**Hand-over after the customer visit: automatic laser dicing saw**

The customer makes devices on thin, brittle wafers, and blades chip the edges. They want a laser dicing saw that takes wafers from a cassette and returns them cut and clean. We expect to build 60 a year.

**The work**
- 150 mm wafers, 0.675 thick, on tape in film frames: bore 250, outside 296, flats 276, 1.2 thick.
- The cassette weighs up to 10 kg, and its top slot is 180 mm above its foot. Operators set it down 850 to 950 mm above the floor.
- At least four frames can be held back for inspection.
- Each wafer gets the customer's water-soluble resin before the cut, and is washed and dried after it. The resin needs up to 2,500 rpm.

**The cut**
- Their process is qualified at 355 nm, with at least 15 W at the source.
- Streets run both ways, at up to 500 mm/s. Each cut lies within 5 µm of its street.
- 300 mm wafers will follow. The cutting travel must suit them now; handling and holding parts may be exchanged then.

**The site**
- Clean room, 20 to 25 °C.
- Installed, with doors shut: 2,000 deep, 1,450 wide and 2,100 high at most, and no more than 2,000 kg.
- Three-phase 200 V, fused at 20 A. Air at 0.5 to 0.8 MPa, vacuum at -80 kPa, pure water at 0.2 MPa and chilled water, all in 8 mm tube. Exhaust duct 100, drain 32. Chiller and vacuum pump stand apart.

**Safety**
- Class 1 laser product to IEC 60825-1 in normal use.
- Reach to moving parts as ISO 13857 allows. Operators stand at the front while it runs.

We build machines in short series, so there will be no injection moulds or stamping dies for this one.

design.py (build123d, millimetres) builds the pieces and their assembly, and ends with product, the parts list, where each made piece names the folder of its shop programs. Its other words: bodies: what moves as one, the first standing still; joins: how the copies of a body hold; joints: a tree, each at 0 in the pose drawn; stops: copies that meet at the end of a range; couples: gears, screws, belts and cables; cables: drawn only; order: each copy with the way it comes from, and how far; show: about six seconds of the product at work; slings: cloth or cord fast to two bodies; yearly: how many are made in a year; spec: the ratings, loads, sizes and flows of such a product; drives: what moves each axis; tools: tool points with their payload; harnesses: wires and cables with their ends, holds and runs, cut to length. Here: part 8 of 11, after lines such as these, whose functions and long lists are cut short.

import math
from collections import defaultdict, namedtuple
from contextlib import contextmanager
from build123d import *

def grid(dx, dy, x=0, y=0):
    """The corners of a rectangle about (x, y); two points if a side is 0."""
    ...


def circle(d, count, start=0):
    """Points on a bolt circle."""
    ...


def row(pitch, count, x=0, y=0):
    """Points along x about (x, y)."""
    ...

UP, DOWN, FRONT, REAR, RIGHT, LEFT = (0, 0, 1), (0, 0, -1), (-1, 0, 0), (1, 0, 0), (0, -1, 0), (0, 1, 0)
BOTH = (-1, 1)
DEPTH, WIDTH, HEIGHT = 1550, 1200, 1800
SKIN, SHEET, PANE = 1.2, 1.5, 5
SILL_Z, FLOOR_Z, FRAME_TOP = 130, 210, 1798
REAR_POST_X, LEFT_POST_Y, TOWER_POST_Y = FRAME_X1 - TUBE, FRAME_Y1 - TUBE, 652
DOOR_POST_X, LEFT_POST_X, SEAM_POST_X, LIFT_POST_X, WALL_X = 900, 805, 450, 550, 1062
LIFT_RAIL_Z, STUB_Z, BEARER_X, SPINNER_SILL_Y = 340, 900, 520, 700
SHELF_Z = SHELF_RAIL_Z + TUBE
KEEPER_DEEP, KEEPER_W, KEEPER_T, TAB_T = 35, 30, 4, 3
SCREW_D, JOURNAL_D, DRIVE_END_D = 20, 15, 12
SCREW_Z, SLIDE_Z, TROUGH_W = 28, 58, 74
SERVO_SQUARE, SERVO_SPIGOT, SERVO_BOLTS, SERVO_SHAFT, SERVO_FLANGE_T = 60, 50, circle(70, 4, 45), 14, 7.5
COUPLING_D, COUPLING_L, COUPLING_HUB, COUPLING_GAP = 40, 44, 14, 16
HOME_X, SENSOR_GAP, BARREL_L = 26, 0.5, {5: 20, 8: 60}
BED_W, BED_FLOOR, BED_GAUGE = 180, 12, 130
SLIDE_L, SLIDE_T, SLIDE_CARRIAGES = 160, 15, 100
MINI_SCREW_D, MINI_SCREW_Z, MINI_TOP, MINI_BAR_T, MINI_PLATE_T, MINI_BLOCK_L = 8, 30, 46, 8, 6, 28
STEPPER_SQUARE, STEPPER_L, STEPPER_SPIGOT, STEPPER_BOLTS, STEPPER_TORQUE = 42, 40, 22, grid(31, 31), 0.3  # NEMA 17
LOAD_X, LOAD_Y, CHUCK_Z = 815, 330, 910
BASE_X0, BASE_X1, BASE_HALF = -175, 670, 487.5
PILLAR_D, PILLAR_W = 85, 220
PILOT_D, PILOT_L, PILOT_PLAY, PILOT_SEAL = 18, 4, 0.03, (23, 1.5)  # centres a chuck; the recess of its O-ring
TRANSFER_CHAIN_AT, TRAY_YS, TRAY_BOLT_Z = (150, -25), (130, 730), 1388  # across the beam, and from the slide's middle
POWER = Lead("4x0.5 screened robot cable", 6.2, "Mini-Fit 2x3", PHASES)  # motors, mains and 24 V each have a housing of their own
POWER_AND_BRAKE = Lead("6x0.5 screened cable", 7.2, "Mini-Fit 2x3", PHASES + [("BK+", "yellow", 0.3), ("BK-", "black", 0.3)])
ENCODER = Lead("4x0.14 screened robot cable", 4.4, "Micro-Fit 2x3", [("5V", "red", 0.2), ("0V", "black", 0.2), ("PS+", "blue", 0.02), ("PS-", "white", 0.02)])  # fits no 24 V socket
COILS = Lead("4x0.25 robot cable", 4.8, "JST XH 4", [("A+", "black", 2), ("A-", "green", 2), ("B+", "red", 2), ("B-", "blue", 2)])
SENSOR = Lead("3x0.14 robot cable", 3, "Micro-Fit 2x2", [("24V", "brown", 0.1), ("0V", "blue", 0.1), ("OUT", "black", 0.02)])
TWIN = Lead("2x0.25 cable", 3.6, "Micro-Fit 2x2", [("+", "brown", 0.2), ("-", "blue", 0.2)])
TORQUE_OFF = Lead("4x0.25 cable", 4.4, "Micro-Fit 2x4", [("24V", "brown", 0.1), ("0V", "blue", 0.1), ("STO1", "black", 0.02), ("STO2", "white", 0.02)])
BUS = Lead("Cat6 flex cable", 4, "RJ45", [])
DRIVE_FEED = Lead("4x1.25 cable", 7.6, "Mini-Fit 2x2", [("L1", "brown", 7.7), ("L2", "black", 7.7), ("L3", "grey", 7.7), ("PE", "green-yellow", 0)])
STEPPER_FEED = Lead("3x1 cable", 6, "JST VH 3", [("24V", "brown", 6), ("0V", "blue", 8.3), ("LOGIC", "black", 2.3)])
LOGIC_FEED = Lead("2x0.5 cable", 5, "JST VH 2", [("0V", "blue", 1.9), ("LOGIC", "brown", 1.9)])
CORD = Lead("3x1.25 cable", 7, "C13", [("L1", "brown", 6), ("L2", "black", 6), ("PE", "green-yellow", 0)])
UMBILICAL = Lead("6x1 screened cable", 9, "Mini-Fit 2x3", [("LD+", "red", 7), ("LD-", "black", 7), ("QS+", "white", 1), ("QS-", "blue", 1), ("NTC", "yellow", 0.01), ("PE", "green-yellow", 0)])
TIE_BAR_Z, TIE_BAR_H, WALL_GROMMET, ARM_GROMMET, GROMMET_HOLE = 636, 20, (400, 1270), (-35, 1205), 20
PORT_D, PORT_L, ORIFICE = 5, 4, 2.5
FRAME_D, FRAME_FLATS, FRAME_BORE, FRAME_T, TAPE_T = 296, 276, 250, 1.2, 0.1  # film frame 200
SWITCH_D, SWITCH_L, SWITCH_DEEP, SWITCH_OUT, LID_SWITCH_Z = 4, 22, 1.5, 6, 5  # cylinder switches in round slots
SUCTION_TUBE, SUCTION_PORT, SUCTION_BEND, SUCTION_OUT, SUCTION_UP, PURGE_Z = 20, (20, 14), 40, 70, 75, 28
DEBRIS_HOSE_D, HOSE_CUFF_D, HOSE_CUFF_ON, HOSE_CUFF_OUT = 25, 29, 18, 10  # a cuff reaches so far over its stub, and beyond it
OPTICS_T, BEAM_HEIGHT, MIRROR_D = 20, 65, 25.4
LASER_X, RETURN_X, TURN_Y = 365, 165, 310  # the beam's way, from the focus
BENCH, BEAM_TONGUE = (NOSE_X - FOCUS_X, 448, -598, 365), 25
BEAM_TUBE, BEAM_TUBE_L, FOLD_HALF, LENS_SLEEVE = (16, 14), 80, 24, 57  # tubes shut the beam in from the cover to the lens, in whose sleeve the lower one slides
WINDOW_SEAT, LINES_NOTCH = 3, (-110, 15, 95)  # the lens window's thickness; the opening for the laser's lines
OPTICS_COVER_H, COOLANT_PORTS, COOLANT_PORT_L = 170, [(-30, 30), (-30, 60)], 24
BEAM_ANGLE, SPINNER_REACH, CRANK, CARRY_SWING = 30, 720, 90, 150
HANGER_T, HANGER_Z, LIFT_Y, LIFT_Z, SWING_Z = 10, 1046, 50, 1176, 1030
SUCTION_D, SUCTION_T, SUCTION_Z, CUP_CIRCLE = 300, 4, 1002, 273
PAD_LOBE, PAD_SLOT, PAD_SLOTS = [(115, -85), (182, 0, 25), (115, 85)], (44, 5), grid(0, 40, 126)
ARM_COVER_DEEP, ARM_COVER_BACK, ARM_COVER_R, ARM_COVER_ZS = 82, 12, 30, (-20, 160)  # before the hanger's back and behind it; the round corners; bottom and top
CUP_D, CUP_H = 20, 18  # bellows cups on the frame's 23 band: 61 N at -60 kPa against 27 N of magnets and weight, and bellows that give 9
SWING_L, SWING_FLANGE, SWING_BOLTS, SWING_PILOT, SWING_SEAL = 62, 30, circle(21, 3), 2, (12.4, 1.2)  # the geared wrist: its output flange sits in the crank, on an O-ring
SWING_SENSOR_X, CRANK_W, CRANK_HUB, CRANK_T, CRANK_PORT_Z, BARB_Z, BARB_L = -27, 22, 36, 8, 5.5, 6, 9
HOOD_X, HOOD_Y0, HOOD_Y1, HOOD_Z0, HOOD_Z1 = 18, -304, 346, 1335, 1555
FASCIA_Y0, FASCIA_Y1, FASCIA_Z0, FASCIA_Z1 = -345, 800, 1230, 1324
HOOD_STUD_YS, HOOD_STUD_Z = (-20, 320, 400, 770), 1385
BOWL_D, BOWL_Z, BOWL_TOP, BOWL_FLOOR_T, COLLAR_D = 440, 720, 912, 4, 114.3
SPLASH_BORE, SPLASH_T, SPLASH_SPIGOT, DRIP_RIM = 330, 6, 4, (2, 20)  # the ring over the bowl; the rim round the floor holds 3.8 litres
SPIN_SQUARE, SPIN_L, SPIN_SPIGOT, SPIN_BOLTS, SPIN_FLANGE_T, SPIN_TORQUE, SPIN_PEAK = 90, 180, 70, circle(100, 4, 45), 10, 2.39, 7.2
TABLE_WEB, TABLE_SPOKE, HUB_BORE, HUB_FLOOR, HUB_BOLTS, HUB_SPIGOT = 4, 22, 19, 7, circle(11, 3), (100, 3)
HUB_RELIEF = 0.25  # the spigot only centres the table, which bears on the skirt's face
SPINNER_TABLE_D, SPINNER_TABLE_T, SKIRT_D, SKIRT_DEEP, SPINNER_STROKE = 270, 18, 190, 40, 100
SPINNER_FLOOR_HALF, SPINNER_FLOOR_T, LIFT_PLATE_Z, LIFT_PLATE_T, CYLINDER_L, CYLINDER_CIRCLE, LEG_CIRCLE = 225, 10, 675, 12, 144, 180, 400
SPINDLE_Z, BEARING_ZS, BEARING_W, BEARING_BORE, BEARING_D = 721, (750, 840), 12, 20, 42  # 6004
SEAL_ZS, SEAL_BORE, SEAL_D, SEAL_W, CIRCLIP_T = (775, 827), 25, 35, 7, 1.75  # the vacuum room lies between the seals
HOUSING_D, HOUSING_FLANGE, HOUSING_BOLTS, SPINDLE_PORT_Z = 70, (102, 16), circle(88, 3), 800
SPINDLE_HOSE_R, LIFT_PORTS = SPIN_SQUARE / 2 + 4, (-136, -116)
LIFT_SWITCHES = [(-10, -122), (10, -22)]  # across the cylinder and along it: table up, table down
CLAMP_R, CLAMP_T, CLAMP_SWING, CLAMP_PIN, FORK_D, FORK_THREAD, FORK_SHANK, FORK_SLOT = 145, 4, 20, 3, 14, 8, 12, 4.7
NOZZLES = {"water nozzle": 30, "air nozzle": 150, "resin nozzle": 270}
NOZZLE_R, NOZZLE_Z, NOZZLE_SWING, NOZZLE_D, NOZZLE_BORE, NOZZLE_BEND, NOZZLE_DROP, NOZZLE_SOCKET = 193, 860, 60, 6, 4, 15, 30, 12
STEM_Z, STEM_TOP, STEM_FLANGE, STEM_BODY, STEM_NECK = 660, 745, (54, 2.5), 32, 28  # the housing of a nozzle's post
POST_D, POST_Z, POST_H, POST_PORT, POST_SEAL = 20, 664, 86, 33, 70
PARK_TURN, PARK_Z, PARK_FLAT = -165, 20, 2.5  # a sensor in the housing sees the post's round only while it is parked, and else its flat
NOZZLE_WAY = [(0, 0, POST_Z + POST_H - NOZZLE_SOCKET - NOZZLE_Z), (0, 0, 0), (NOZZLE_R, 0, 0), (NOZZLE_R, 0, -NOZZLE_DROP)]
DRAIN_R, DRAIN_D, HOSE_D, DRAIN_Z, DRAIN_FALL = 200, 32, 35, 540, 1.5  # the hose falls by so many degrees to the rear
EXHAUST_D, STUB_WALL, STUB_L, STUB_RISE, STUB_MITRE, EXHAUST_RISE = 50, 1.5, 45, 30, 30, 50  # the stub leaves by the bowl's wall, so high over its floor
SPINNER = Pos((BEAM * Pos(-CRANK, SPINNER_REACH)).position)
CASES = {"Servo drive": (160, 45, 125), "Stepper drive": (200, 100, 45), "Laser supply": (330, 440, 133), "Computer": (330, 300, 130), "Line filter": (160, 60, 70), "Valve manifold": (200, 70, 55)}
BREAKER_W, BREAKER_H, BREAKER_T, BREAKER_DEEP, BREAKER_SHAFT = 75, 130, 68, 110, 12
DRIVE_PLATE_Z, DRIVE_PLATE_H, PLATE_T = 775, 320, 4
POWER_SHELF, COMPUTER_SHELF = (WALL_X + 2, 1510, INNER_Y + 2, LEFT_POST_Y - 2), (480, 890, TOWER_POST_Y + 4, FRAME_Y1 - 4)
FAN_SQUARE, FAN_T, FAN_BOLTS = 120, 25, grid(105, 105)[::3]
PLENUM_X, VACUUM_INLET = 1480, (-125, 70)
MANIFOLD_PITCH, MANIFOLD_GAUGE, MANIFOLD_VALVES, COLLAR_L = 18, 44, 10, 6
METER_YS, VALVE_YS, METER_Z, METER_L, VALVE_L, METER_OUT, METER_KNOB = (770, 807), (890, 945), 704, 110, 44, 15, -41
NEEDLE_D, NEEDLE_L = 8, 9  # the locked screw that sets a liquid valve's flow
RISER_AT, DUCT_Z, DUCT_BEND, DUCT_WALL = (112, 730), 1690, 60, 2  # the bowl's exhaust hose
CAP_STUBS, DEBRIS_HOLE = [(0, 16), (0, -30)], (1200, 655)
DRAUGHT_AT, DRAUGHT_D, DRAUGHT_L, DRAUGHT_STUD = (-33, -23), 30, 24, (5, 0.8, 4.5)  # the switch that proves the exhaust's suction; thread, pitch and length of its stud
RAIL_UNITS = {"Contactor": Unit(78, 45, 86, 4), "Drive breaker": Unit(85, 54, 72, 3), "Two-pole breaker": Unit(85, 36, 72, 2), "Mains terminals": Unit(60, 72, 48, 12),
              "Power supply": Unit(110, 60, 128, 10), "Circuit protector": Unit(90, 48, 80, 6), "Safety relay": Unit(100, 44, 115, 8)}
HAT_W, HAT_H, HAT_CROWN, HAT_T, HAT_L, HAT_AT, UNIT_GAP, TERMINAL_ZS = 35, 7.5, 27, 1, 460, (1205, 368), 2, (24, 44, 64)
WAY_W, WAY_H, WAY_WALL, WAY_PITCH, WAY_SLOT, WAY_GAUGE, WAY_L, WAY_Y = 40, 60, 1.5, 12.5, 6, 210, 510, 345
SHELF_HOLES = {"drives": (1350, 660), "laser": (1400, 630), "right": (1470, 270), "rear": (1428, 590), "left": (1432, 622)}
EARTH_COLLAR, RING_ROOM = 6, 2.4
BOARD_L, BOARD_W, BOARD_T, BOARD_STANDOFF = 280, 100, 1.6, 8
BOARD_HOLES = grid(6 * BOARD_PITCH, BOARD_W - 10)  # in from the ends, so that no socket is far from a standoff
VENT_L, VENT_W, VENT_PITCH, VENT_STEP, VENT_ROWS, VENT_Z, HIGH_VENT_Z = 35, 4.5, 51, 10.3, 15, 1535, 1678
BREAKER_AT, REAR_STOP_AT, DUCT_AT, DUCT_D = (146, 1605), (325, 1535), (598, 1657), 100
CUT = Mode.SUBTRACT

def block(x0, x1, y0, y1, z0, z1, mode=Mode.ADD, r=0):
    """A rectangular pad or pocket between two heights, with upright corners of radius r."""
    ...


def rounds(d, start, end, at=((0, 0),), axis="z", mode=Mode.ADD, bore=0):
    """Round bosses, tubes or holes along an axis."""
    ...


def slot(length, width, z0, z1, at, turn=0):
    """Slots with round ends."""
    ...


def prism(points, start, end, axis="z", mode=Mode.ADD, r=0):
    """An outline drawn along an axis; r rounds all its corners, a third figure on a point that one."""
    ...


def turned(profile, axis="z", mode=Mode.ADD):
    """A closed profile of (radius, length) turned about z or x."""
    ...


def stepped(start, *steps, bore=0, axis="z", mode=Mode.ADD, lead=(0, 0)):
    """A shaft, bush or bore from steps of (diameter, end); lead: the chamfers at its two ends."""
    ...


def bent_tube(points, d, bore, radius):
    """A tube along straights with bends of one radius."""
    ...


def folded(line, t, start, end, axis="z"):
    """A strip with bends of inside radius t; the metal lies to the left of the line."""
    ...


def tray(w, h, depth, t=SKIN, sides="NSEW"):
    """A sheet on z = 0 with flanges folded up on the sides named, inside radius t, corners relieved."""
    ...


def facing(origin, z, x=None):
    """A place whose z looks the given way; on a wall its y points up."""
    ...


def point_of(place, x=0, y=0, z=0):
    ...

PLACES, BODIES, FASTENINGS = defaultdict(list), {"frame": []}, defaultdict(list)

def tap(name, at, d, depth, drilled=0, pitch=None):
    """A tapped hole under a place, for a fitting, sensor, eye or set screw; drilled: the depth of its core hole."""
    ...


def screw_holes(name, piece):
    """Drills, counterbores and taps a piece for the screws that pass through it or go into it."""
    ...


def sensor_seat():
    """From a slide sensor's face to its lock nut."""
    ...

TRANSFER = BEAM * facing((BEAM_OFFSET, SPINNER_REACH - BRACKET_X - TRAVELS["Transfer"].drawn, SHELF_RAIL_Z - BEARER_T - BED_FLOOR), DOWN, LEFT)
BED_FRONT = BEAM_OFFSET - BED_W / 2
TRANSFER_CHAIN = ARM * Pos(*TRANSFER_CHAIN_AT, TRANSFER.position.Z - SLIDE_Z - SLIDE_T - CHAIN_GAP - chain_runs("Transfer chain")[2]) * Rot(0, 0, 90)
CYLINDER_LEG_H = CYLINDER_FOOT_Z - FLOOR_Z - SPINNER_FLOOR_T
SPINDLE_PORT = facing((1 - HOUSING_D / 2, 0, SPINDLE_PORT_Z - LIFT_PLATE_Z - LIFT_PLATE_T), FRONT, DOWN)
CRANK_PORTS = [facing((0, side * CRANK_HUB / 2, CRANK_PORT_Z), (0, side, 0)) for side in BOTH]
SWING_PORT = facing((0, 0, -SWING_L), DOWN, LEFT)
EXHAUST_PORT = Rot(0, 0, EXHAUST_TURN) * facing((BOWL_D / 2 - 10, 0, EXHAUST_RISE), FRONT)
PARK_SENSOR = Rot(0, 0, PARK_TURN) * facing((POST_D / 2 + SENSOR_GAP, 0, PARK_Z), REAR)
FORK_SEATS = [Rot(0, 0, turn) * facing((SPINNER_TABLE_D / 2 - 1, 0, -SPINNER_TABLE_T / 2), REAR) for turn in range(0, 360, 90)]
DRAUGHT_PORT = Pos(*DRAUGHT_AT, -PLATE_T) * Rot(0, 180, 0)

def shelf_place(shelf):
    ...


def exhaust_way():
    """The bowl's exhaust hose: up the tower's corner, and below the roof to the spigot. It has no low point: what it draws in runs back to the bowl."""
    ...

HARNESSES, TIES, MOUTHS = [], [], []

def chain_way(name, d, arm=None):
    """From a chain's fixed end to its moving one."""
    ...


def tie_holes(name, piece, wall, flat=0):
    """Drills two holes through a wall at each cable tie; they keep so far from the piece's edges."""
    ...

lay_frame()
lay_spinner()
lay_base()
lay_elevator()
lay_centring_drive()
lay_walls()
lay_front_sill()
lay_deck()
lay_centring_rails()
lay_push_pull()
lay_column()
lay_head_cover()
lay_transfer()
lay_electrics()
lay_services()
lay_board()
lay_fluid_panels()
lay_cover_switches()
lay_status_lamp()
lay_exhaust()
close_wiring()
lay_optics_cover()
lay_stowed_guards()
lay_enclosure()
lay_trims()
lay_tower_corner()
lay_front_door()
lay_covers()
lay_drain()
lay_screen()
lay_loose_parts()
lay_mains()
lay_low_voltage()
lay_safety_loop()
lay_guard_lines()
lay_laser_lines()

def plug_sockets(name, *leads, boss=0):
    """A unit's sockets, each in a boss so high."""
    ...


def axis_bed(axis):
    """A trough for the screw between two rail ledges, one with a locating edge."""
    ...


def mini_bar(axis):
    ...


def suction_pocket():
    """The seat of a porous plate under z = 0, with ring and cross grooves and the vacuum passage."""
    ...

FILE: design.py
def make_beam_expander():
    with BuildPart() as beam_expander:
        block(-40, 40, -12, 12, 0, 8)
        block(-22, 22, -12, 12, 0, BEAM_HEIGHT + 22)
        rounds(36, -40, 40, [(BEAM_HEIGHT, 0)], "y")
        rounds(12, -40, 40, [(BEAM_HEIGHT, 0)], "y", CUT)
        screw_holes("Beam expander", beam_expander)
    return beam_expander.part


def make_fold_block():
    """Turns the beam down into the lens; two lockable fine screws on its slanted lid set the beam plumb."""
    with BuildPart() as fold_block:
        top = BEAM_HEIGHT + 22
        prism([(-FOLD_HALF, 0), (43, 0), (43, 8), (FOLD_HALF, 8), (FOLD_HALF, top), (10, top), (-FOLD_HALF, BEAM_HEIGHT - 12)], -22, 22, "-y")
        with Locations(Pos(-7, 0, BEAM_HEIGHT + 5) * Rot(0, -45, 0)):
            Box(40, 40, 12)
            with Locations(*[(*p, 9) for p in grid(26, 28)[1:3]]):
                Cylinder(4, 8)
        rounds(BEAM_TUBE[1], 0, BEAM_HEIGHT, mode=CUT)
        rounds(12, 0, FOLD_HALF, [(0, BEAM_HEIGHT)], "x", CUT)
        rounds(BEAM_TUBE[0] + 0.1, FOLD_HALF - 5, FOLD_HALF, [(0, BEAM_HEIGHT)], "x", CUT)
        screw_holes("Fold block", fold_block)
    return fold_block.part


def make_beam_tube():
    with BuildPart() as beam_tube:
        rounds(BEAM_TUBE[0], 0, BEAM_TUBE_L, bore=BEAM_TUBE[1])
    return beam_tube.part


def make_optics_wall():
    """Front and right end of the optics' housing, notched for the laser's lines; it stays when the cover is drawn off."""
    (x0, x1, y0, y1), (first, last, high) = BENCH, LINES_NOTCH
    with BuildPart() as optics_wall:
        folded([(x1 - 0.5, y0), (x0, y0), (x0, y1 - 0.5)], SHEET, -18, OPTICS_COVER_H - 18 - SHEET)
        block(x0 - 5, x0 + 5, y0 - 5, y0 + 5, -18, 0.5, CUT)
        block(LASER_X + first, LASER_X + last, y0 - 5, y0 + 5, -18, high - 18, CUT)
        for x, y in ((x0, y1), (x1, y0)):  # clear of the cover's bends
            block(x - 3, x + 3, y - 3, y + 3, OPTICS_COVER_H - 22, OPTICS_COVER_H, CUT)
        block(x0 - 5, x0 + 5, -36, 36, -18, 0.5, CUT)
        rounds(BEAM_TUBE[0] + 0.5, x0 - 5, x0 + 5, [(0, BEAM_HEIGHT)], "x", CUT)
        screw_holes("Optics wall", optics_wall)
    return optics_wall.part


def make_optics_cover():
    """Open at the front and the right end, so that it slides off to the left over the laser."""
    x0, x1, y0, y1 = BENCH
    with BuildPart() as optics_cover:
        tray(x1 - x0 + 2 * SHEET, y1 - y0 + 2 * SHEET, OPTICS_COVER_H, SHEET, "SE")
        screw_holes("Optics cover", optics_cover)
    return optics_cover.part


# ---- Pieces: transfer and spinner ----------------------------------------------------------------------------------

def make_transfer_bed():
    with BuildPart() as transfer_bed:
        axis_bed("Transfer")
        for stud in PLACES["Hood standoff"]:
            tap("Transfer bed", TRANSFER.inverse() * stud, 4, 8, 10)
        screw_holes("Transfer bed", transfer_bed)
    return transfer_bed.part


def make_chain_tray():
    """Hangs from the transfer bed, round the slide, and carries the drag chain"""
    floor, inner = TRANSFER_CHAIN.position.Z - TRAY_BOLT_Z, TRANSFER_CHAIN_AT[0] - 18 - BED_FRONT - BED_W
    with BuildPart() as chain_tray:
        folded([(0, 10), (0, -18), (18, -18), (18, floor), (inner, floor)], 2, -TRAY_YS[1], -TRAY_YS[0], "-y")
        rounds(20, floor - 2, floor + 2, [point_of(PLACES["Chain tray"][0].inverse(), *chain_way("Transfer chain", 0)[0].at)[:2]], mode=CUT)  # under the chain's tie
        tie_holes("Chain tray", chain_tray, 2)
        screw_holes("Chain tray", chain_tray)
    return chain_tray.part


def make_grommet(bore, wall):
    with BuildPart() as grommet:
        stepped(-1.5, (GROMMET_HOLE + 2, 0), (GROMMET_HOLE, wall), (GROMMET_HOLE + 3, wall + 1.5), bore=bore, lead=(1, 1))
    return grommet.part


def make_hood_standoff():
    with BuildPart() as hood_standoff:
        prism(circle(8, 6), 0, BED_FRONT - HOOD_X - 2)
        rounds(4, -6, 0)
        screw_holes("Hood standoff", hood_standoff)
    return hood_standoff.part


def make_transfer_fascia():
    with BuildPart() as transfer_fascia:
        low, high = FASCIA_Z0 - HOOD_STUD_Z, FASCIA_Z1 - HOOD_STUD_Z
        block(0, 2, FASCIA_Y0, FASCIA_Y1, low, high)
        block(0, 2, 110, FASCIA_Y1 - 30, low + 42, high - 12, CUT)
        for y in HOOD_STUD_YS:
            block(0, 2, y - 15, y + 15, high, 12)
        screw_holes("Transfer fascia", transfer_fascia)
    return transfer_fascia.part


def make_transfer_hood():
    with BuildPart() as transfer_hood:
        folded([(20, HOOD_Z1 - HOOD_STUD_Z), (-SKIN, HOOD_Z1 - HOOD_STUD_Z), (-SKIN, HOOD_Z0 - HOOD_STUD_Z)], SKIN, -HOOD_Y1, -HOOD_Y0, "-y")
        screw_holes("Transfer hood", transfer_hood)
    return transfer_hood.part


def make_hood_extension():
    with BuildPart() as hood_extension:
        block(-SKIN, 0, HOOD_Y1 + 1, FASCIA_Y1, HOOD_Z0 - HOOD_STUD_Z, 24)
        screw_holes("Hood extension", hood_extension)
    return hood_extension.part


def make_arm_hanger():
    with BuildPart() as arm_hanger:
        block(-HANGER_T, 0, -SLIDE_L / 2, SLIDE_L / 2, 0, TRANSFER.position.Z - SLIDE_Z - HANGER_Z)
        rounds(GROMMET_HOLE, -HANGER_T, 0, [(ARM_GROMMET[0], ARM_GROMMET[1] - HANGER_Z)], "x", CUT)
        screw_holes("Arm hanger", arm_hanger)
    return arm_hanger.part


def make_arm_lift_bar():
    with BuildPart() as arm_lift_bar:
        mini_bar("Arm lift")
        screw_holes("Arm lift bar", arm_lift_bar)
    return arm_lift_bar.part


def make_arm_bracket():
    with BuildPart() as arm_bracket:
        back, top = BED_FRONT - HANGER_T - MINI_BAR_T - MINI_TOP, LIFT_Z - SWING_Z - 7
        prism([(SWING_SENSOR_X - 6, -23), (23, -23), (23, LIFT_Y + 18), (back - 10, LIFT_Y + 18), (SWING_SENSOR_X - 6, LIFT_Y + 8)], -6, 0)
        prism([(LIFT_Y - 28, -6), (LIFT_Y + 18, -6), (LIFT_Y + 18, top), (LIFT_Y - 18, top), (LIFT_Y - 18, 0, 9), (LIFT_Y - 28, 0)], back - 10, back, "x")
        seat = SUCTION_Z + SUCTION_T + 2 * CRANK_T + SENSOR_GAP + sensor_seat() - SWING_Z
        prism([(-30, seat), (14, seat, 9), (14, 20), (-30, 20)], SWING_SENSOR_X - 6, SWING_SENSOR_X + 5, "x", CUT)  # under the home sensor's lock nut
        tap("Arm bracket", facing((SWING_SENSOR_X, 0, -6), DOWN), 5, 6 + seat, pitch=0.5)
        rounds(SWING_FLANGE + 4.1, -6, 0, mode=CUT)
        screw_holes("Arm bracket", arm_bracket)
    return arm_bracket.part


def make_swing_motor_case():
    """Stepper, strain wave gear and crossed roller bearing; the cups' vacuum enters by the sealed union at its rear."""
    with BuildPart() as swing_motor_case:
        half = STEPPER_SQUARE / 2
        block(-half, half, -half, half, -SWING_L, 0, r=5)
        rounds(SWING_FLANGE + 4, 0, 2)
        stepped(-SWING_L, (ORIFICE, 10 - SWING_L), (8.1, -12), (SWING_FLANGE + 0.1, 2), mode=CUT)
        plug_sockets("Swing motor case", COILS, boss=6)
        tap("Swing motor case", SWING_PORT, PORT_D, PORT_L + 1)
        screw_holes("Swing motor case", swing_motor_case)
    return swing_motor_case.part


def make_swing_motor_shaft():
    with BuildPart() as swing_motor_shaft:
        face = SWING_Z - SUCTION_Z - SUCTION_T - 2 * CRANK_T + SWING_PILOT
        stepped(10.1 - SWING_L, (8, -11.9), (SWING_FLANGE - PILOT_PLAY, face), bore=ORIFICE)
        screw_holes("Swing motor shaft", swing_motor_shaft)
    return swing_motor_shaft.part


def make_arm_crank():
    half, hub, floor = CRANK_W / 2, CRANK_HUB / 2, 2 * CRANK_T - SWING_PILOT
    with BuildPart() as arm_crank:
        prism([(-CRANK - half, -half), (-40, -half), (SWING_SENSOR_X, -hub), (hub, -hub), (hub, hub), (SWING_SENSOR_X, hub), (-40, half), (-CRANK - half, half)], 0, 2 * CRANK_T, r=8)
        block(-CRANK - half, SWING_SENSOR_X - 4, -hub, hub, CRANK_T, 2 * CRANK_T, CUT)  # the hub reaches under the home sensor
        stepped(3, (4, floor - SWING_SEAL[1]), (SWING_SEAL[0], floor), (SWING_FLANGE, 2 * CRANK_T), mode=CUT)
        for place in CRANK_PORTS:
            tap("Arm crank", place, PORT_D, PORT_L + 1.5, PORT_L + 3)
        rounds(ORIFICE, -hub, hub, [(CRANK_PORT_Z, 0)], "y", CUT)
        screw_holes("Arm crank", arm_crank)
    return arm_crank.part


def make_suction_pad():
    """Shields the wafer from above; a slotted lobe stands over each cup."""
    with BuildPart() as suction_pad:
        rounds(SUCTION_D, 0, SUCTION_T)
        for turn in range(45 - BEAM_ANGLE, 360, 90):
            lobe = Rot(0, 0, turn)
            prism([(*point_of(lobe, x, y)[:2], *r) for x, y, *r in PAD_LOBE], 0, SUCTION_T)
            slot(*PAD_SLOT, 0, SUCTION_T, [tuple(point_of(lobe, *p)[:2]) for p in PAD_SLOTS], turn)
            tap("Suction pad", lobe * Pos(CUP_CIRCLE / 2, 0, SUCTION_T), PORT_D, SUCTION_T)
        screw_holes("Suction pad", suction_pad)
    return suction_pad.part


def make_suction_cup():
    with BuildPart() as suction_cup:
        lip, top = CUP_D / 2, SUCTION_T + 3
        turned([(lip - 1, -CUP_H), (lip, -CUP_H), (6, -14), (lip, -10), (5, -5), (5, 0), (2.5, 0), (2.5, top), (1, top), (1, -6), (4.5, -6), (lip - 1.5, -10), (4.5, -14)])
    return suction_cup.part


def make_cup_tee():
    """Screws onto a cup's stem, with a barb toward each side."""
    with BuildPart() as cup_tee:
        prism(circle(9.2, 6), 0, BARB_Z + 3)
        rounds(3, -BARB_L, BARB_L, [(BARB_Z, 0)], "y")
        tap("Cup tee", Rot(180, 0, 0), PORT_D, 4, BARB_Z + 1)
        rounds(1.8, -BARB_L, BARB_L, [(BARB_Z, 0)], "y", CUT)
    return cup_tee.part


def make_arm_cover():
    """Wraps the lift, with two round corners."""
    with BuildPart() as arm_cover:
        for inset, mode in ((0, Mode.ADD), (SKIN, CUT)):
            half, front, r = SLIDE_L / 2 + SKIN - inset, inset - ARM_COVER_DEEP, ARM_COVER_R - inset
            prism([(ARM_COVER_BACK, half), (front, half, r), (front, -half, r), (ARM_COVER_BACK, -half)], *ARM_COVER_ZS, mode=mode)
        screw_holes("Arm cover", arm_cover)
    return arm_cover.part


def make_spinner_floor():
    with BuildPart() as spinner_floor:
        block(-SPINNER_FLOOR_HALF, SPINNER_FLOOR_HALF, SPINNER_SILL_Y - SPINNER.position.Y, LEFT_POST_Y - 1 - SPINNER.position.Y, 0, SPINNER_FLOOR_T, r=4)
        screw_holes("Spinner floor", spinner_floor)
    return spinner_floor.part


def make_bowl_leg():
    with BuildPart() as bowl_leg:
        rounds(20, 0, BOWL_Z - BOWL_FLOOR_T - FLOOR_Z - SPINNER_FLOOR_T)
        tie_holes("Bowl leg", bowl_leg, 20)
        screw_holes("Bowl leg", bowl_leg)
    return bowl_leg.part


def make_cylinder_leg():
    with BuildPart() as cylinder_leg:
        stepped(0, (25, CYLINDER_LEG_H), (6.2, CYLINDER_LEG_H + 2.5), (8, CYLINDER_LEG_H + 12), lead=(0.5, 1))
        screw_holes("Cylinder leg", cylinder_leg)
    return cylinder_leg.part


def make_lift_cylinder():
    with BuildPart() as lift_cylinder:
        block(-23.5, 23.5, -23.5, 23.5, -CYLINDER_L, 0, r=5)
        rounds(32, 15 - CYLINDER_L, 29 + SPINNER_STROKE - CYLINDER_L, mode=CUT)
        rounds(12.1, -CYLINDER_L, 15 - CYLINDER_L, mode=CUT)
        rounds(SWITCH_D, -CYLINDER_L, 0, [(x, SWITCH_DEEP - 23.5) for x, _ in LIFT_SWITCHES], mode=CUT)
        for z in LIFT_PORTS:
            tap("Lift cylinder", facing((23.5, 0, z), REAR), PORT_D, 6)
        screw_holes("Lift cylinder", lift_cylinder)
    return lift_cylinder.part


def make_lift_rod():
    with BuildPart() as lift_rod:
        stepped(0, (12, SPINNER_STROKE + 22), (31.9, SPINNER_STROKE + 36))
        rounds(8, 0, 14, mode=CUT)
    return lift_rod.part


def make_lift_plate():
    with BuildPart() as lift_plate:
        rounds(CYLINDER_CIRCLE + 60, 0, LIFT_PLATE_T, bore=SERVO_SPIGOT)
        rounds(SPIN_SPIGOT, 0, 3.5, mode=CUT)
        rounds(7, 0, LIFT_PLATE_T, [(-SPINDLE_HOSE_R, 0)], mode=CUT)
        screw_holes("Lift plate", lift_plate)
    return lift_plate.part


def make_spin_motor_case():
    with BuildPart() as spin_motor_case:
        half = SPIN_SQUARE / 2
        block(-half, half, -half, half, -SPIN_L, 0, r=6)
        for x, y in grid(SPIN_SQUARE, SPIN_SQUARE):
            block(x - 17, x + 17, y - 17, y + 17, -SPIN_L, -SPIN_FLANGE_T, CUT, r=7)
        rounds(SPIN_SPIGOT - PILOT_PLAY, 0, 3)
        rounds(SERVO_SHAFT + 0.1, -151, 3, mode=CUT)
        plug_sockets("Spin motor case", POWER, ENCODER, boss=10)
        screw_holes("Spin motor case", spin_motor_case)
    return spin_motor_case.part


def make_spin_motor_shaft():
    with BuildPart() as spin_motor_shaft:
        rounds(SERVO_SHAFT, -150, 30)
    return spin_motor_shaft.part


def make_spindle_housing():
    """Shares the lift plate's bore with the motor; the room between the seals passes the vacuum into the shaft."""
    with BuildPart() as spindle_housing:
        low, high, below, above, port = (z - LIFT_PLATE_Z - LIFT_PLATE_T for z in (*BEARING_ZS, *SEAL_ZS, SPINDLE_PORT_Z))
        clip, top = high + BEARING_W, high + BEARING_W + 5
        stepped(-PILOT_L, (SERVO_SPIGOT - PILOT_PLAY, 0), HOUSING_FLANGE, (HOUSING_D, top), lead=(0.5, 0.5))
        stepped(-PILOT_L, (44, low - 2), (BEARING_D - 0.02, low + BEARING_W), (SEAL_D, below), (30, above), (SEAL_D, high), (BEARING_D, clip),  # seats N7 and H7
                (44.5, clip + CIRCLIP_T + 0.1), (BEARING_D, top), mode=CUT, lead=(0, 0.5))  # groove DIN 472
        block(-HOUSING_D / 2, 1 - HOUSING_D / 2, -15, 15, port - 8, port + 8, CUT)
        tap("Spindle housing", SPINDLE_PORT, PORT_D, 7, 25)
        block(-HOUSING_FLANGE[0], -HOUSING_D / 2 - 5, -40, 40, 0, HOUSING_FLANGE[1], CUT)  # the vacuum hose passes here
        rounds(9, 0, HOUSING_FLANGE[0] / 2, [(COUPLING_GAP - LIFT_PLATE_T + z, 0) for z in (5, COUPLING_L - 5)], "y", CUT)  # for the key, at each of the coupling's clamps
        screw_holes("Spindle housing", spindle_housing)
    return spindle_housing.part


def make_spinner_shaft():
    with BuildPart() as spinner_shaft:
        low, high, top, port = (z - SPINDLE_Z for z in (*BEARING_ZS, CHUCK_Z - SPINNER_TABLE_T, SEAL_ZS[1] - 7))
        seat = BEARING_BORE + 0.01  # k5
        stepped(0, (DRIVE_END_D, 20), (seat, low + BEARING_W), (SEAL_BORE, high), (seat, high + BEARING_W - 0.5), (HUB_BORE - 0.02, top - HUB_FLOOR), lead=(0.5, 0.5))
        chamfer(spinner_shaft.edges().filter_by(GeomType.CIRCLE).group_by(SortBy.RADIUS)[-1], 0.8)  # lead-ins for the seals
        screw_holes("Spinner shaft", spinner_shaft)
        rounds(5, port - 3, top, mode=CUT)
        rounds(4, 0, SEAL_BORE, [(0, port)], "x", CUT)
    return spinner_shaft.part


def make_spindle_bearing_outer():
    with BuildPart() as spindle_bearing_outer:
        rounds(BEARING_D, 0, BEARING_W, bore=27.4)
    return spindle_bearing_outer.part


def make_spindle_bearing_inner():
    with BuildPart() as spindle_bearing_inner:
        rounds(27, 0, BEARING_W, bore=BEARING_BORE)
    return spindle_bearing_inner.part


def make_spindle_seal():
    """The closed back lies on z = 0."""
    with BuildPart() as spindle_seal:
        r, rim = SEAL_BORE / 2, SEAL_D / 2
        turned([(rim - 0.4, 0), (rim, 0.7), (rim, SEAL_W), (rim - 1.4, SEAL_W), (rim - 1.4, 2), (r + 2.1, 2), (r + 2.5, 6.5), (r + 1.5, 6.5), (r, 5), (r + 1.4, 2), (r + 1.5, 0)])
    return spindle_seal.part


def make_spindle_circlip():
    with BuildPart() as spindle_circlip:
        rounds(44.5, 0, CIRCLIP_T, bore=37)
        rounds(6, 0, CIRCLIP_T, grid(0, 18, 16.5))
        rounds(2.5, 0, CIRCLIP_T, grid(0, 18, 16.5), mode=CUT)
        block(0, 25, -6.5, 6.5, 0, CIRCLIP_T, CUT)
    return spindle_circlip.part


def make_spinner_skirt():
    """Hub of the table: it slips over the shaft, and three screws draw it onto the shaft's end. Lowered, it hangs over the bowl's collar."""
    with BuildPart() as spinner_skirt:
        hub, rim, (spigot, high) = BEARING_ZS[1] + BEARING_W - CHUCK_Z + SPINNER_TABLE_T, SKIRT_D / 2, HUB_SPIGOT
        turned([(0, 0), (rim, 0), (rim, -SKIRT_DEEP), (rim - 3, -SKIRT_DEEP), (rim - 3, -8), (13, -8), (13, hub), (0, hub)])
        rounds(spigot - 2 * PILOT_PLAY, 0, high - HUB_RELIEF)
        stepped(hub, (HUB_BORE, -HUB_FLOOR), (4, -2), (PILOT_D, high - PILOT_SEAL[1]), (PILOT_SEAL[0], high), mode=CUT)
        screw_holes("Spinner skirt", spinner_skirt)
    return spinner_skirt.part


def make_spinner_table():
    """Beyond the hub it is a thin web on four spokes, to keep its inertia low."""
    with BuildPart() as spinner_table:
        flat = SPINNER_TABLE_D / 2 - 1
        with BuildSketch(Plane.XY.offset(-SPINNER_TABLE_T)) as spider:
            Circle(SKIRT_D / 2 - 4)
            for turn in (0, 90):
                Rectangle(SPINNER_TABLE_D + 10, TABLE_SPOKE, rotation=turn)
            fillet(spider.vertices().sort_by_distance((0, 0, 0))[:8], 12)
        extrude(amount=SPINNER_TABLE_T)
        rounds(SPINNER_TABLE_D, -TABLE_WEB, 0)
        rounds(SPINNER_TABLE_D, -SPINNER_TABLE_T, 0, mode=Mode.INTERSECT)
        block(-flat, flat, -flat, flat, -SPINNER_TABLE_T, 0, Mode.INTERSECT)
        suction_pocket()
        rounds(HUB_SPIGOT[0], -SPINNER_TABLE_T, HUB_SPIGOT[1] - SPINNER_TABLE_T, mode=CUT)
        screw_holes("Spinner table", spinner_table)
        for seat in FORK_SEATS:
            tap("Spinner table", seat, FORK_THREAD, FORK_SHANK + 2.5, FORK_SHANK + 5)
    return spinner_table.part


def make_splash_ring():
    """Turns the spray back into the bowl; it lifts out for cleaning."""
    with BuildPart() as splash_ring:
        stepped(-SPLASH_SPIGOT, (BOWL_D - 2 * SHEET - 1, 0), (BOWL_D + 2, SPLASH_T), bore=SPLASH_BORE)
    return splash_ring.part


def make_drip_rim():
    """Half of the rim that makes the spinner's floor a tray."""
    with BuildPart() as drip_rim:
        (t, high), half = DRIP_RIM, (LEFT_POST_Y - 1 - SPINNER_SILL_Y) / 2
        folded([(0, -half), (SPINNER_FLOOR_HALF, -half), (SPINNER_FLOOR_HALF, half), (0, half)], t, 0, high)
    return drip_rim.part


def make_clamp_fork():
    with BuildPart() as clamp_fork:
        pin = CLAMP_R - SPINNER_TABLE_D / 2 + 1
        stepped(-FORK_SHANK, (FORK_THREAD, -2.5), (6.2, 0), (FORK_D, pin + 5), lead=(1, 0.5))
        block(-FORK_SLOT / 2, FORK_SLOT / 2, -FORK_D, FORK_D, pin - 5, pin + 5, CUT)
        rounds(CLAMP_PIN, -FORK_D, FORK_D, [(0, pin)], "x", CUT)
    return clamp_fork.part


def make_frame_clamp():
    """About its pin, x outward and y up: the weight below, the nose above."""
    with BuildPart() as frame_clamp:
        swing, reach = math.radians(CLAMP_SWING), 5.5
        nose = (SPINNER_TABLE_T / 2 + TAPE_T + FRAME_T + reach * math.sin(swing)) / math.cos(swing)
        prism([(-5, -24, 2), (6, -24, 2), (6, -3), (2, nose + 3.5, 2), (-reach, nose + 3.5, 1), (-reach, nose), (-2.3, nose), (-2.3, 7), (-5, -3)], -CLAMP_T / 2, CLAMP_T / 2)
        rounds(CLAMP_PIN + 0.1, -CLAMP_T / 2, CLAMP_T / 2, mode=CUT)
    return frame_clamp.part


def make_clamp_pin():
    with BuildPart() as clamp_pin:
        stepped(0, (CLAMP_PIN, 12), lead=(0.3, 0.3))
    return clamp_pin.part

def make_bowl_floor():
    with BuildPart() as bowl_floor:
        rounds(BOWL_D, -BOWL_FLOOR_T, 0, bore=COLLAR_D - 4)
        for d, at in ((DRAIN_D, [(0, DRAIN_R)]), (STEM_NECK, circle(2 * NOZZLE_R, 3, NOZZLES["water nozzle"]))):
            rounds(d + 0.1, -BOWL_FLOOR_T, 0, at, mode=CUT)
    return bowl_floor.part


def make_bowl_wall():
    with BuildPart() as bowl_wall:
        rounds(BOWL_D, 0, BOWL_TOP - BOWL_Z, bore=BOWL_D - 2 * SHEET)
        with Locations(EXHAUST_PORT):
            Cylinder(EXHAUST_D / 2 + 0.05, 20, mode=CUT)
    return bowl_wall.part


def make_bowl_collar():
    with BuildPart() as bowl_collar:
        rounds(COLLAR_D, 0, 50, bore=COLLAR_D - 4)
    return bowl_collar.part


def make_drain_stub():
    with BuildPart() as drain_stub:
        rounds(DRAIN_D, -STUB_L, 0, bore=DRAIN_D - 2 * STUB_WALL)
    return drain_stub.part


def make_exhaust_stub():
    """The inner end is mitred: its long side hoods the mouth."""
    with BuildPart() as exhaust_stub:
        rounds(EXHAUST_D, -STUB_L, STUB_RISE, bore=EXHAUST_D - 2 * STUB_WALL)
        split(bisect_by=Plane(Pos(0, EXHAUST_D / 2, STUB_RISE) * Rot(STUB_MITRE, 0, 0)), keep=Keep.BOTTOM)
    return exhaust_stub.part


def make_stem_housing():
    """Hangs a nozzle's motor under the bowl; the post's fitting swings in the window."""
    with BuildPart() as stem_housing:
        top = STEM_TOP - STEM_Z
        stepped(0, STEM_FLANGE, (STEM_BODY, BOWL_Z - BOWL_FLOOR_T - STEM_Z), (STEM_NECK, top), lead=(0, 0.5))
        stepped(0, (STEPPER_SPIGOT + 0.2, 2.5), (POST_D, top), mode=CUT, lead=(0, 1))
        block(2, STEM_BODY, -STEM_BODY, STEM_BODY, 7, POST_Z + POST_PORT + 9 - STEM_Z, CUT)
        screw_holes("Stem housing", stem_housing)
        tap("Stem housing", PARK_SENSOR * Pos(0, 0, sensor_seat()), 5, 8, pitch=0.5)
    return stem_housing.part


def make_nozzle_post():
    """Fed below the bowl's floor; its O-ring turns in the housing."""
    with BuildPart() as nozzle_post:
        d, flat = POST_D - 0.1, POST_D / 2 - 2
        stepped(0, (d, POST_SEAL - 1.35), (POST_D - 3.3, POST_SEAL + 1.35), (d, POST_H), lead=(0.5, 0.5))
        rounds(5, 0, 22, mode=CUT)
        stepped(POST_PORT - 3, (5, POST_H - NOZZLE_SOCKET), (NOZZLE_D + 0.1, POST_H), mode=CUT)
        block(flat, POST_D, -POST_D, POST_D, POST_PORT - 7, POST_PORT + 7, CUT)
        with Locations(Rot(0, 0, PARK_TURN + NOZZLE_SWING / 2 - 45) * Pos(POST_D - PARK_FLAT, 0, STEM_Z + PARK_Z - POST_Z)):
            Box(POST_D, POST_D, 10, mode=CUT)
        tap("Nozzle post", facing((POST_D / 2, 0, 8), REAR), 4, POST_D / 2)
        tap("Nozzle post", facing((flat, 0, POST_PORT), REAR), PORT_D, flat)
    return nozzle_post.part


def make_nozzle():
    with BuildPart() as nozzle:
        bent_tube(NOZZLE_WAY, NOZZLE_D, NOZZLE_BORE, NOZZLE_BEND)
    return nozzle.part


# ---- Pieces: electrics and services --------------------------------------------------------------------------------

def cased_unit(name, *leads):
    """A case with its lugs and sockets."""
    l, w, h = CASES[name]
    block(-l / 2, l / 2, -w / 2, w / 2, 0, h, r=2)
    block(-l / 2 - 12, l / 2 + 12, -w / 2, w / 2, 0, 2)
    plug_sockets(name, *leads)


def shelf_bracket(width, axis_z, above, middle=0):
    """An upright plate behind z = 0 with a foot on the shelf."""
    foot = SHELF_Z + PLATE_T - axis_z
    folded([(above, 0), (foot, 0), (foot, -30)], PLATE_T, middle - width / 2, middle + width / 2, "x")


def shelf_plate(shelf):
    x0, x1, y0, y1 = shelf
    block((x0 - x1) / 2, (x1 - x0) / 2, (y0 - y1) / 2, (y1 - y0) / 2, 0, PLATE_T)


def make_drive_plate():
    with BuildPart() as drive_plate:
        tray(2 * (BASE_HALF - PILLAR_W), DRIVE_PLATE_H, 40, PLATE_T, "EW")
        screw_holes("Drive plate", drive_plate)
    return drive_plate.part


def make_tie_bar():
    """The motors' cables are tied to it under the drives"""
    half = BASE_HALF - PILLAR_W + 35
    with BuildPart() as tie_bar:
        block(-half, half, -TIE_BAR_H / 2, TIE_BAR_H / 2, 0, TAB_T, r=2)
        tie_holes("Tie bar", tie_bar, TAB_T)
        screw_holes("Tie bar", tie_bar)
    return tie_bar.part


def make_servo_drive():
    with BuildPart() as servo_drive:
        cased_unit("Servo drive", POWER_AND_BRAKE, ENCODER, SENSOR, SENSOR, DRIVE_FEED, DRIVE_FEED, BUS, BUS, ENCODER, TORQUE_OFF, LOGIC_FEED, LOGIC_FEED)
        screw_holes("Servo drive", servo_drive)
    return servo_drive.part


def make_stepper_drive():
    with BuildPart() as stepper_drive:
        cased_unit("Stepper drive", *[COILS] * 4, *[SENSOR] * 4, STEPPER_FEED, STEPPER_FEED, BUS, BUS, SENSOR, SENSOR, LOGIC_FEED)
        screw_holes("Stepper drive", stepper_drive)
    return stepper_drive.part


def make_power_shelf():
    with BuildPart() as power_shelf:
        shelf_plate(POWER_SHELF)
        for post in PLACES["Board standoff"]:
            tap("Power shelf", shelf_place(POWER_SHELF).inverse() * post, 3, PLATE_T)
        rounds(40, 0, PLATE_T, [point_of(shelf_place(POWER_SHELF).inverse(), *DEBRIS_HOLE)[:2]], mode=CUT)
        rounds(GROMMET_HOLE, 0, PLATE_T, [point_of(shelf_place(POWER_SHELF).inverse(), *p)[:2] for p in SHELF_HOLES.values()], mode=CUT)
        tie_holes("Power shelf", power_shelf, PLATE_T)
        screw_holes("Power shelf", power_shelf)
    return power_shelf.part


def make_laser_supply():
    with BuildPart() as laser_supply:
        cased_unit("Laser supply", BUS, CORD, TWIN, COILS, UMBILICAL)
        screw_holes("Laser supply", laser_supply)
    return laser_supply.part


def make_line_filter():
    with BuildPart() as line_filter:
        cased_unit("Line filter")
        screw_holes("Line filter", line_filter)
    return line_filter.part


def make_top_hat_rail():
    """EN 60715, 35 x 7.5."""
    half = [(HAT_W / 2, HAT_H - HAT_T), (HAT_CROWN / 2, HAT_H - HAT_T), (HAT_CROWN / 2, 0)]
    with BuildPart() as top_hat_rail:
        folded([(-x, z) for x, z in half] + half[::-1], HAT_T, -HAT_L / 2, HAT_L / 2, "-y")
        screw_holes("Top-hat rail", top_hat_rail)
    return top_hat_rail.part


def make_rail_unit(name):
    """A shouldered case with wire entries and clamp screws at both ends; its foot snaps under the rail's lips."""
    u, lip = RAIL_UNITS[name], HAT_W / 2
    shoulder, poles = max(u.height - 20, TERMINAL_ZS[0] + 14), [y for y, _ in row(u.width / u.poles, u.poles)]
    half = [(lip + 0.1, HAT_H), (lip + 0.1, HAT_H - HAT_T), (lip - 0.6, HAT_H - HAT_T), (lip + 1, 3), (u.length / 2, 3), (u.length / 2, shoulder), (u.length / 2 - 16, shoulder), (u.length / 2 - 16, u.height)]
    entry = min(6, 0.7 * u.width / u.poles)
    with BuildPart() as rail_unit:
        prism(half + [(-x, z) for x, z in half[::-1]], -u.width / 2, u.width / 2, "-y")
        for side in BOTH:
            rounds(entry, side * u.length / 2, side * (u.length / 2 - 4), [(y, z) for y in poles for z in TERMINAL_ZS if z < shoulder - 10], "x", CUT)
            rounds(entry, shoulder - 4, shoulder, [(side * (u.length / 2 - 9), y) for y in poles], mode=CUT)
        if "breaker" in name:
            block(2, 9, 3 - u.width / 2, u.width / 2 - 3, u.height, u.height + 8, r=2)
    return rail_unit.part


def make_duct(name, length):
    """Its walls are combs, with a bead for the lid."""
    out, within = WAY_W / 2 - WAY_WALL, WAY_W / 2 - 2 * WAY_WALL
    half = [(WAY_W / 2, 0), (WAY_W / 2, WAY_H - 10), (out - 0.5, WAY_H - 7), (out - 0.5, WAY_H - 3), (out, WAY_H - 3), (out, WAY_H), (within, WAY_H), (within, WAY_H - 8), (out, WAY_H - 11), (out, WAY_WALL)]
    with BuildPart() as duct:
        prism(half + [(-y, z) for y, z in half[::-1]], -length / 2, length / 2, "x")
        with Locations(*[(x, 0, WAY_H / 2 + 10) for x, _ in row(WAY_PITCH, int(length / WAY_PITCH))]):
            Box(WAY_SLOT, WAY_W, WAY_H, mode=CUT)
        if length == WAY_L:  # fingers are broken out where wires enter, and at the cross duct
            fingers = {(x, side) for x, _ in row(WAY_PITCH, int(length / WAY_PITCH) - 1) for at, side, d in MOUTHS if abs(at - x) < 0.65 * d + (WAY_PITCH - WAY_SLOT) / 2}
            with Locations(*[(x, side * WAY_W / 2, WAY_H / 2 + 10) for x, side in sorted(fingers)]):
                Box(WAY_PITCH - 1, WAY_W / 2, WAY_H, mode=CUT)
            block(-length / 2, WAY_W - length / 2, -WAY_W, WAY_W, WAY_WALL, WAY_H, CUT)
        screw_holes(name, duct)
    return duct.part


def make_duct_lid(length):
    out = WAY_W / 2 - WAY_WALL
    half = [(out, 0), (out, -3), (out - 0.5, -3), (out + 0.3, -5.5), (WAY_W / 2, -5.5), (WAY_W / 2, WAY_WALL)]
    with BuildPart() as duct_lid:
        prism(half + [(-y, z) for y, z in half[::-1]], -length / 2, length / 2, "x")
    return duct_lid.part


def make_earth_stud():
    with BuildPart() as earth_stud:
        stepped(0, (14, EARTH_COLLAR), (6, EARTH_COLLAR + 10), lead=(0, 0.6))
    return earth_stud.part


def make_earth_nut():
    """DIN 6923: the teeth under its flange keep it tight."""
    with BuildPart() as earth_nut:
        turned([(0, 0), (7.1, 0), (7.1, 1.1), (4.5, 2.2), (0, 2.2)])
        prism(circle(10 / math.cos(math.pi / 6), 6), 0, 6)
        rounds(6, 0, 6, mode=CUT)
    return earth_nut.part


def make_board_standoff():
    with BuildPart() as board_standoff:
        prism(circle(6.3, 6), 0, BOARD_STANDOFF)
        rounds(3, -4, 0)
        screw_holes("Board standoff", board_standoff)
    return board_standoff.part


def make_interlock_board():
    with BuildPart() as interlock_board:
        block(-BOARD_L / 2, BOARD_L / 2, -BOARD_W / 2, BOARD_W / 2, 0, BOARD_T)
        rounds(3.2, 0, BOARD_T, BOARD_HOLES, mode=CUT)
    return interlock_board.part


def make_breaker_bracket():
    with BuildPart() as breaker_bracket:
        shelf_bracket(90, BREAKER_AT[1], 70)
        screw_holes("Breaker bracket", breaker_bracket)
    return breaker_bracket.part


def make_main_breaker():
    with BuildPart() as main_breaker:
        block(-BREAKER_W / 2, BREAKER_W / 2, -BREAKER_H / 2, BREAKER_H / 2, 0, BREAKER_T)
        rounds(30, BREAKER_T, BREAKER_T + 16)
        slot(BREAKER_SHAFT + 6, BREAKER_SHAFT + 0.2, BREAKER_T, BREAKER_T + 16, [(0, 0)], 90)  # takes the handle's shaft, with play for hanging the cover
        screw_holes("Main breaker", main_breaker)
    return main_breaker.part


def make_fan_bracket():
    with BuildPart() as fan_bracket:
        shelf_bracket(FAN_SQUARE + 4, VENT_Z, FAN_SQUARE / 2 + 2)
        rounds(FAN_SQUARE - 6, -PLATE_T, 0, mode=CUT)
        screw_holes("Fan bracket", fan_bracket)
    return fan_bracket.part


def make_fan():
    with BuildPart() as fan:
        block(-FAN_SQUARE / 2, FAN_SQUARE / 2, -FAN_SQUARE / 2, FAN_SQUARE / 2, 0, FAN_T, r=5)
        rounds(FAN_SQUARE - 4, 0, FAN_T, mode=CUT, bore=44)
        with PolarLocations(39, 7):
            with Locations(Pos(0, 0, FAN_T / 2) * Rot(35, 0, 0)):
                Box(39, 26, 1.5)
        screw_holes("Fan", fan)
    return fan.part


def make_exhaust_spigot():
    with BuildPart() as exhaust_spigot:
        rounds(DUCT_D, 0, DEPTH - PLENUM_X, bore=DUCT_D - 4)
    return exhaust_spigot.part


def make_exhaust_bracket():
    """It caps the spigot, and carries the two stubs and the pressure switch."""
    with BuildPart() as exhaust_bracket:
        shelf_bracket(280, DUCT_AT[1], 98, -65)
        tap("Exhaust bracket", Pos(*VACUUM_INLET), 12, PLATE_T, pitch=1)
        tap("Exhaust bracket", DRAUGHT_PORT, DRAUGHT_STUD[0], PLATE_T, pitch=DRAUGHT_STUD[1])
        for d, at in zip((EXHAUST_D, SUCTION_TUBE), CAP_STUBS):
            rounds(d + 0.1, -PLATE_T, 0, [at], mode=CUT)
        screw_holes("Exhaust bracket", exhaust_bracket)
    return exhaust_bracket.part


def make_exhaust_switch():
    """The suction reaches its diaphragm through the stud; its hexagon seats on a gasket."""
    with BuildPart() as exhaust_switch:
        d, _, length = DRAUGHT_STUD
        stepped(-length, (d, 6), (DRAUGHT_D, DRAUGHT_L), lead=(0.5, 2))
        prism(circle(11.5, 6), 0, 6)
        rounds(ORIFICE, -length, 6, mode=CUT)
    return exhaust_switch.part


def make_hose_cuff():
    """Fitted to the hose's end, and stretched over a stub whose mouth lies at z = 0."""
    with BuildPart() as hose_cuff:
        stepped(-HOSE_CUFF_ON, (HOSE_CUFF_D - 3, -4), (HOSE_CUFF_D, HOSE_CUFF_OUT), bore=SUCTION_TUBE - 2 * STUB_WALL, lead=(0.5, 1))
        stepped(-HOSE_CUFF_ON, (SUCTION_TUBE - 0.3, 0), mode=CUT, lead=(1, 0))
    return hose_cuff.part


def make_debris_stub():
    with BuildPart() as debris_stub:
        rounds(SUCTION_TUBE, -STUB_L, 0, bore=SUCTION_TUBE - 2 * STUB_WALL)
    return debris_stub.part


def make_exhaust_hose():
    with BuildPart() as exhaust_hose:
        bent_tube(exhaust_way(), EXHAUST_D + 2 * DUCT_WALL, EXHAUST_D, DUCT_BEND - 1)
    return exhaust_hose.part


def bulkhead():
    stepped(-14, (12, 0), (15, 22), bore=8)
    prism(circle(19.6, 6), 0, 5)
    rounds(8, 0, 5, mode=CUT)


def make_bulkhead_union():
    with BuildPart() as bulkhead_union:
        bulkhead()
    return bulkhead_union.part


def make_inlet_plate():
    with BuildPart() as inlet_plate:
        block(-56, 56, -62, 18, 0, TAB_T, r=4)
        screw_holes("Inlet plate", inlet_plate)
        for union in PLACES["Bulkhead union"][1:]:
            tap("Inlet plate", PLACES["Inlet plate"][0].inverse() * union, 12, TAB_T, pitch=1)
    return inlet_plate.part


def make_meter_panel():
    with BuildPart() as meter_panel:
        block(4, VALVE_YS[-1] + 25 - TOWER_POST_Y, -45, 45, 0, TAB_T, r=4)
        screw_holes("Meter panel", meter_panel)
    return meter_panel.part


def make_flow_meter():
    """A float in a tapered bore, with a needle valve; it flows upward."""
    with BuildPart() as flow_meter:
        half = METER_L / 2
        block(-13, 13, -half, half, 0, 2 * METER_OUT)
        rounds(14, -half - COLLAR_L, half + COLLAR_L, [(METER_OUT, 0)], "y")
        rounds(6, -half - COLLAR_L, half + COLLAR_L, [(METER_OUT, 0)], "y", CUT)
        rounds(16, 2 * METER_OUT, 2 * METER_OUT + 16, [(0, METER_KNOB)])
        screw_holes("Flow meter", flow_meter)
    return flow_meter.part


def make_liquid_valve():
    with BuildPart() as liquid_valve:
        half = VALVE_L / 2
        block(-16, 16, -half, half, 0, 26, r=2)
        block(-14, 14, -16, 16, 26, 60, r=4)
        rounds(NEEDLE_D, 16, 16 + NEEDLE_L, [(-half / 2, METER_OUT)], "x")
        for side in BOTH:
            rounds(12, side * half, side * (half + COLLAR_L), [(METER_OUT, 0)], "y", bore=6)
        screw_holes("Liquid valve", liquid_valve)
    return liquid_valve.part


def make_exhaust_mesh():
    with BuildPart() as exhaust_mesh:
        rounds(DUCT_D - 4.05, 0, SKIN)
        with BuildSketch(mode=Mode.PRIVATE) as openings:
            Circle(DUCT_D / 2 - 5)
            with GridLocations(15, 15, 1, 7):
                for slant in BOTH:
                    Rectangle(2 * DUCT_D, 1.5, rotation=30 * slant, mode=CUT)
        with BuildSketch():
            add([opening.fillet_2d(0.5, opening.vertices()) for opening in openings.faces() if opening.area > 10])
        extrude(amount=SKIN, mode=CUT)
    return exhaust_mesh.part


def make_computer_shelf():
    with BuildPart() as computer_shelf:
        shelf_plate(COMPUTER_SHELF)
        x, y, _ = point_of(shelf_place(COMPUTER_SHELF).inverse() * Pos(LEFT_POST_X - 2, LEFT_POST_Y - 2))
        block(x, x + 100, y, y + 50, 0, PLATE_T, CUT)
        screw_holes("Computer shelf", computer_shelf)
    return computer_shelf.part
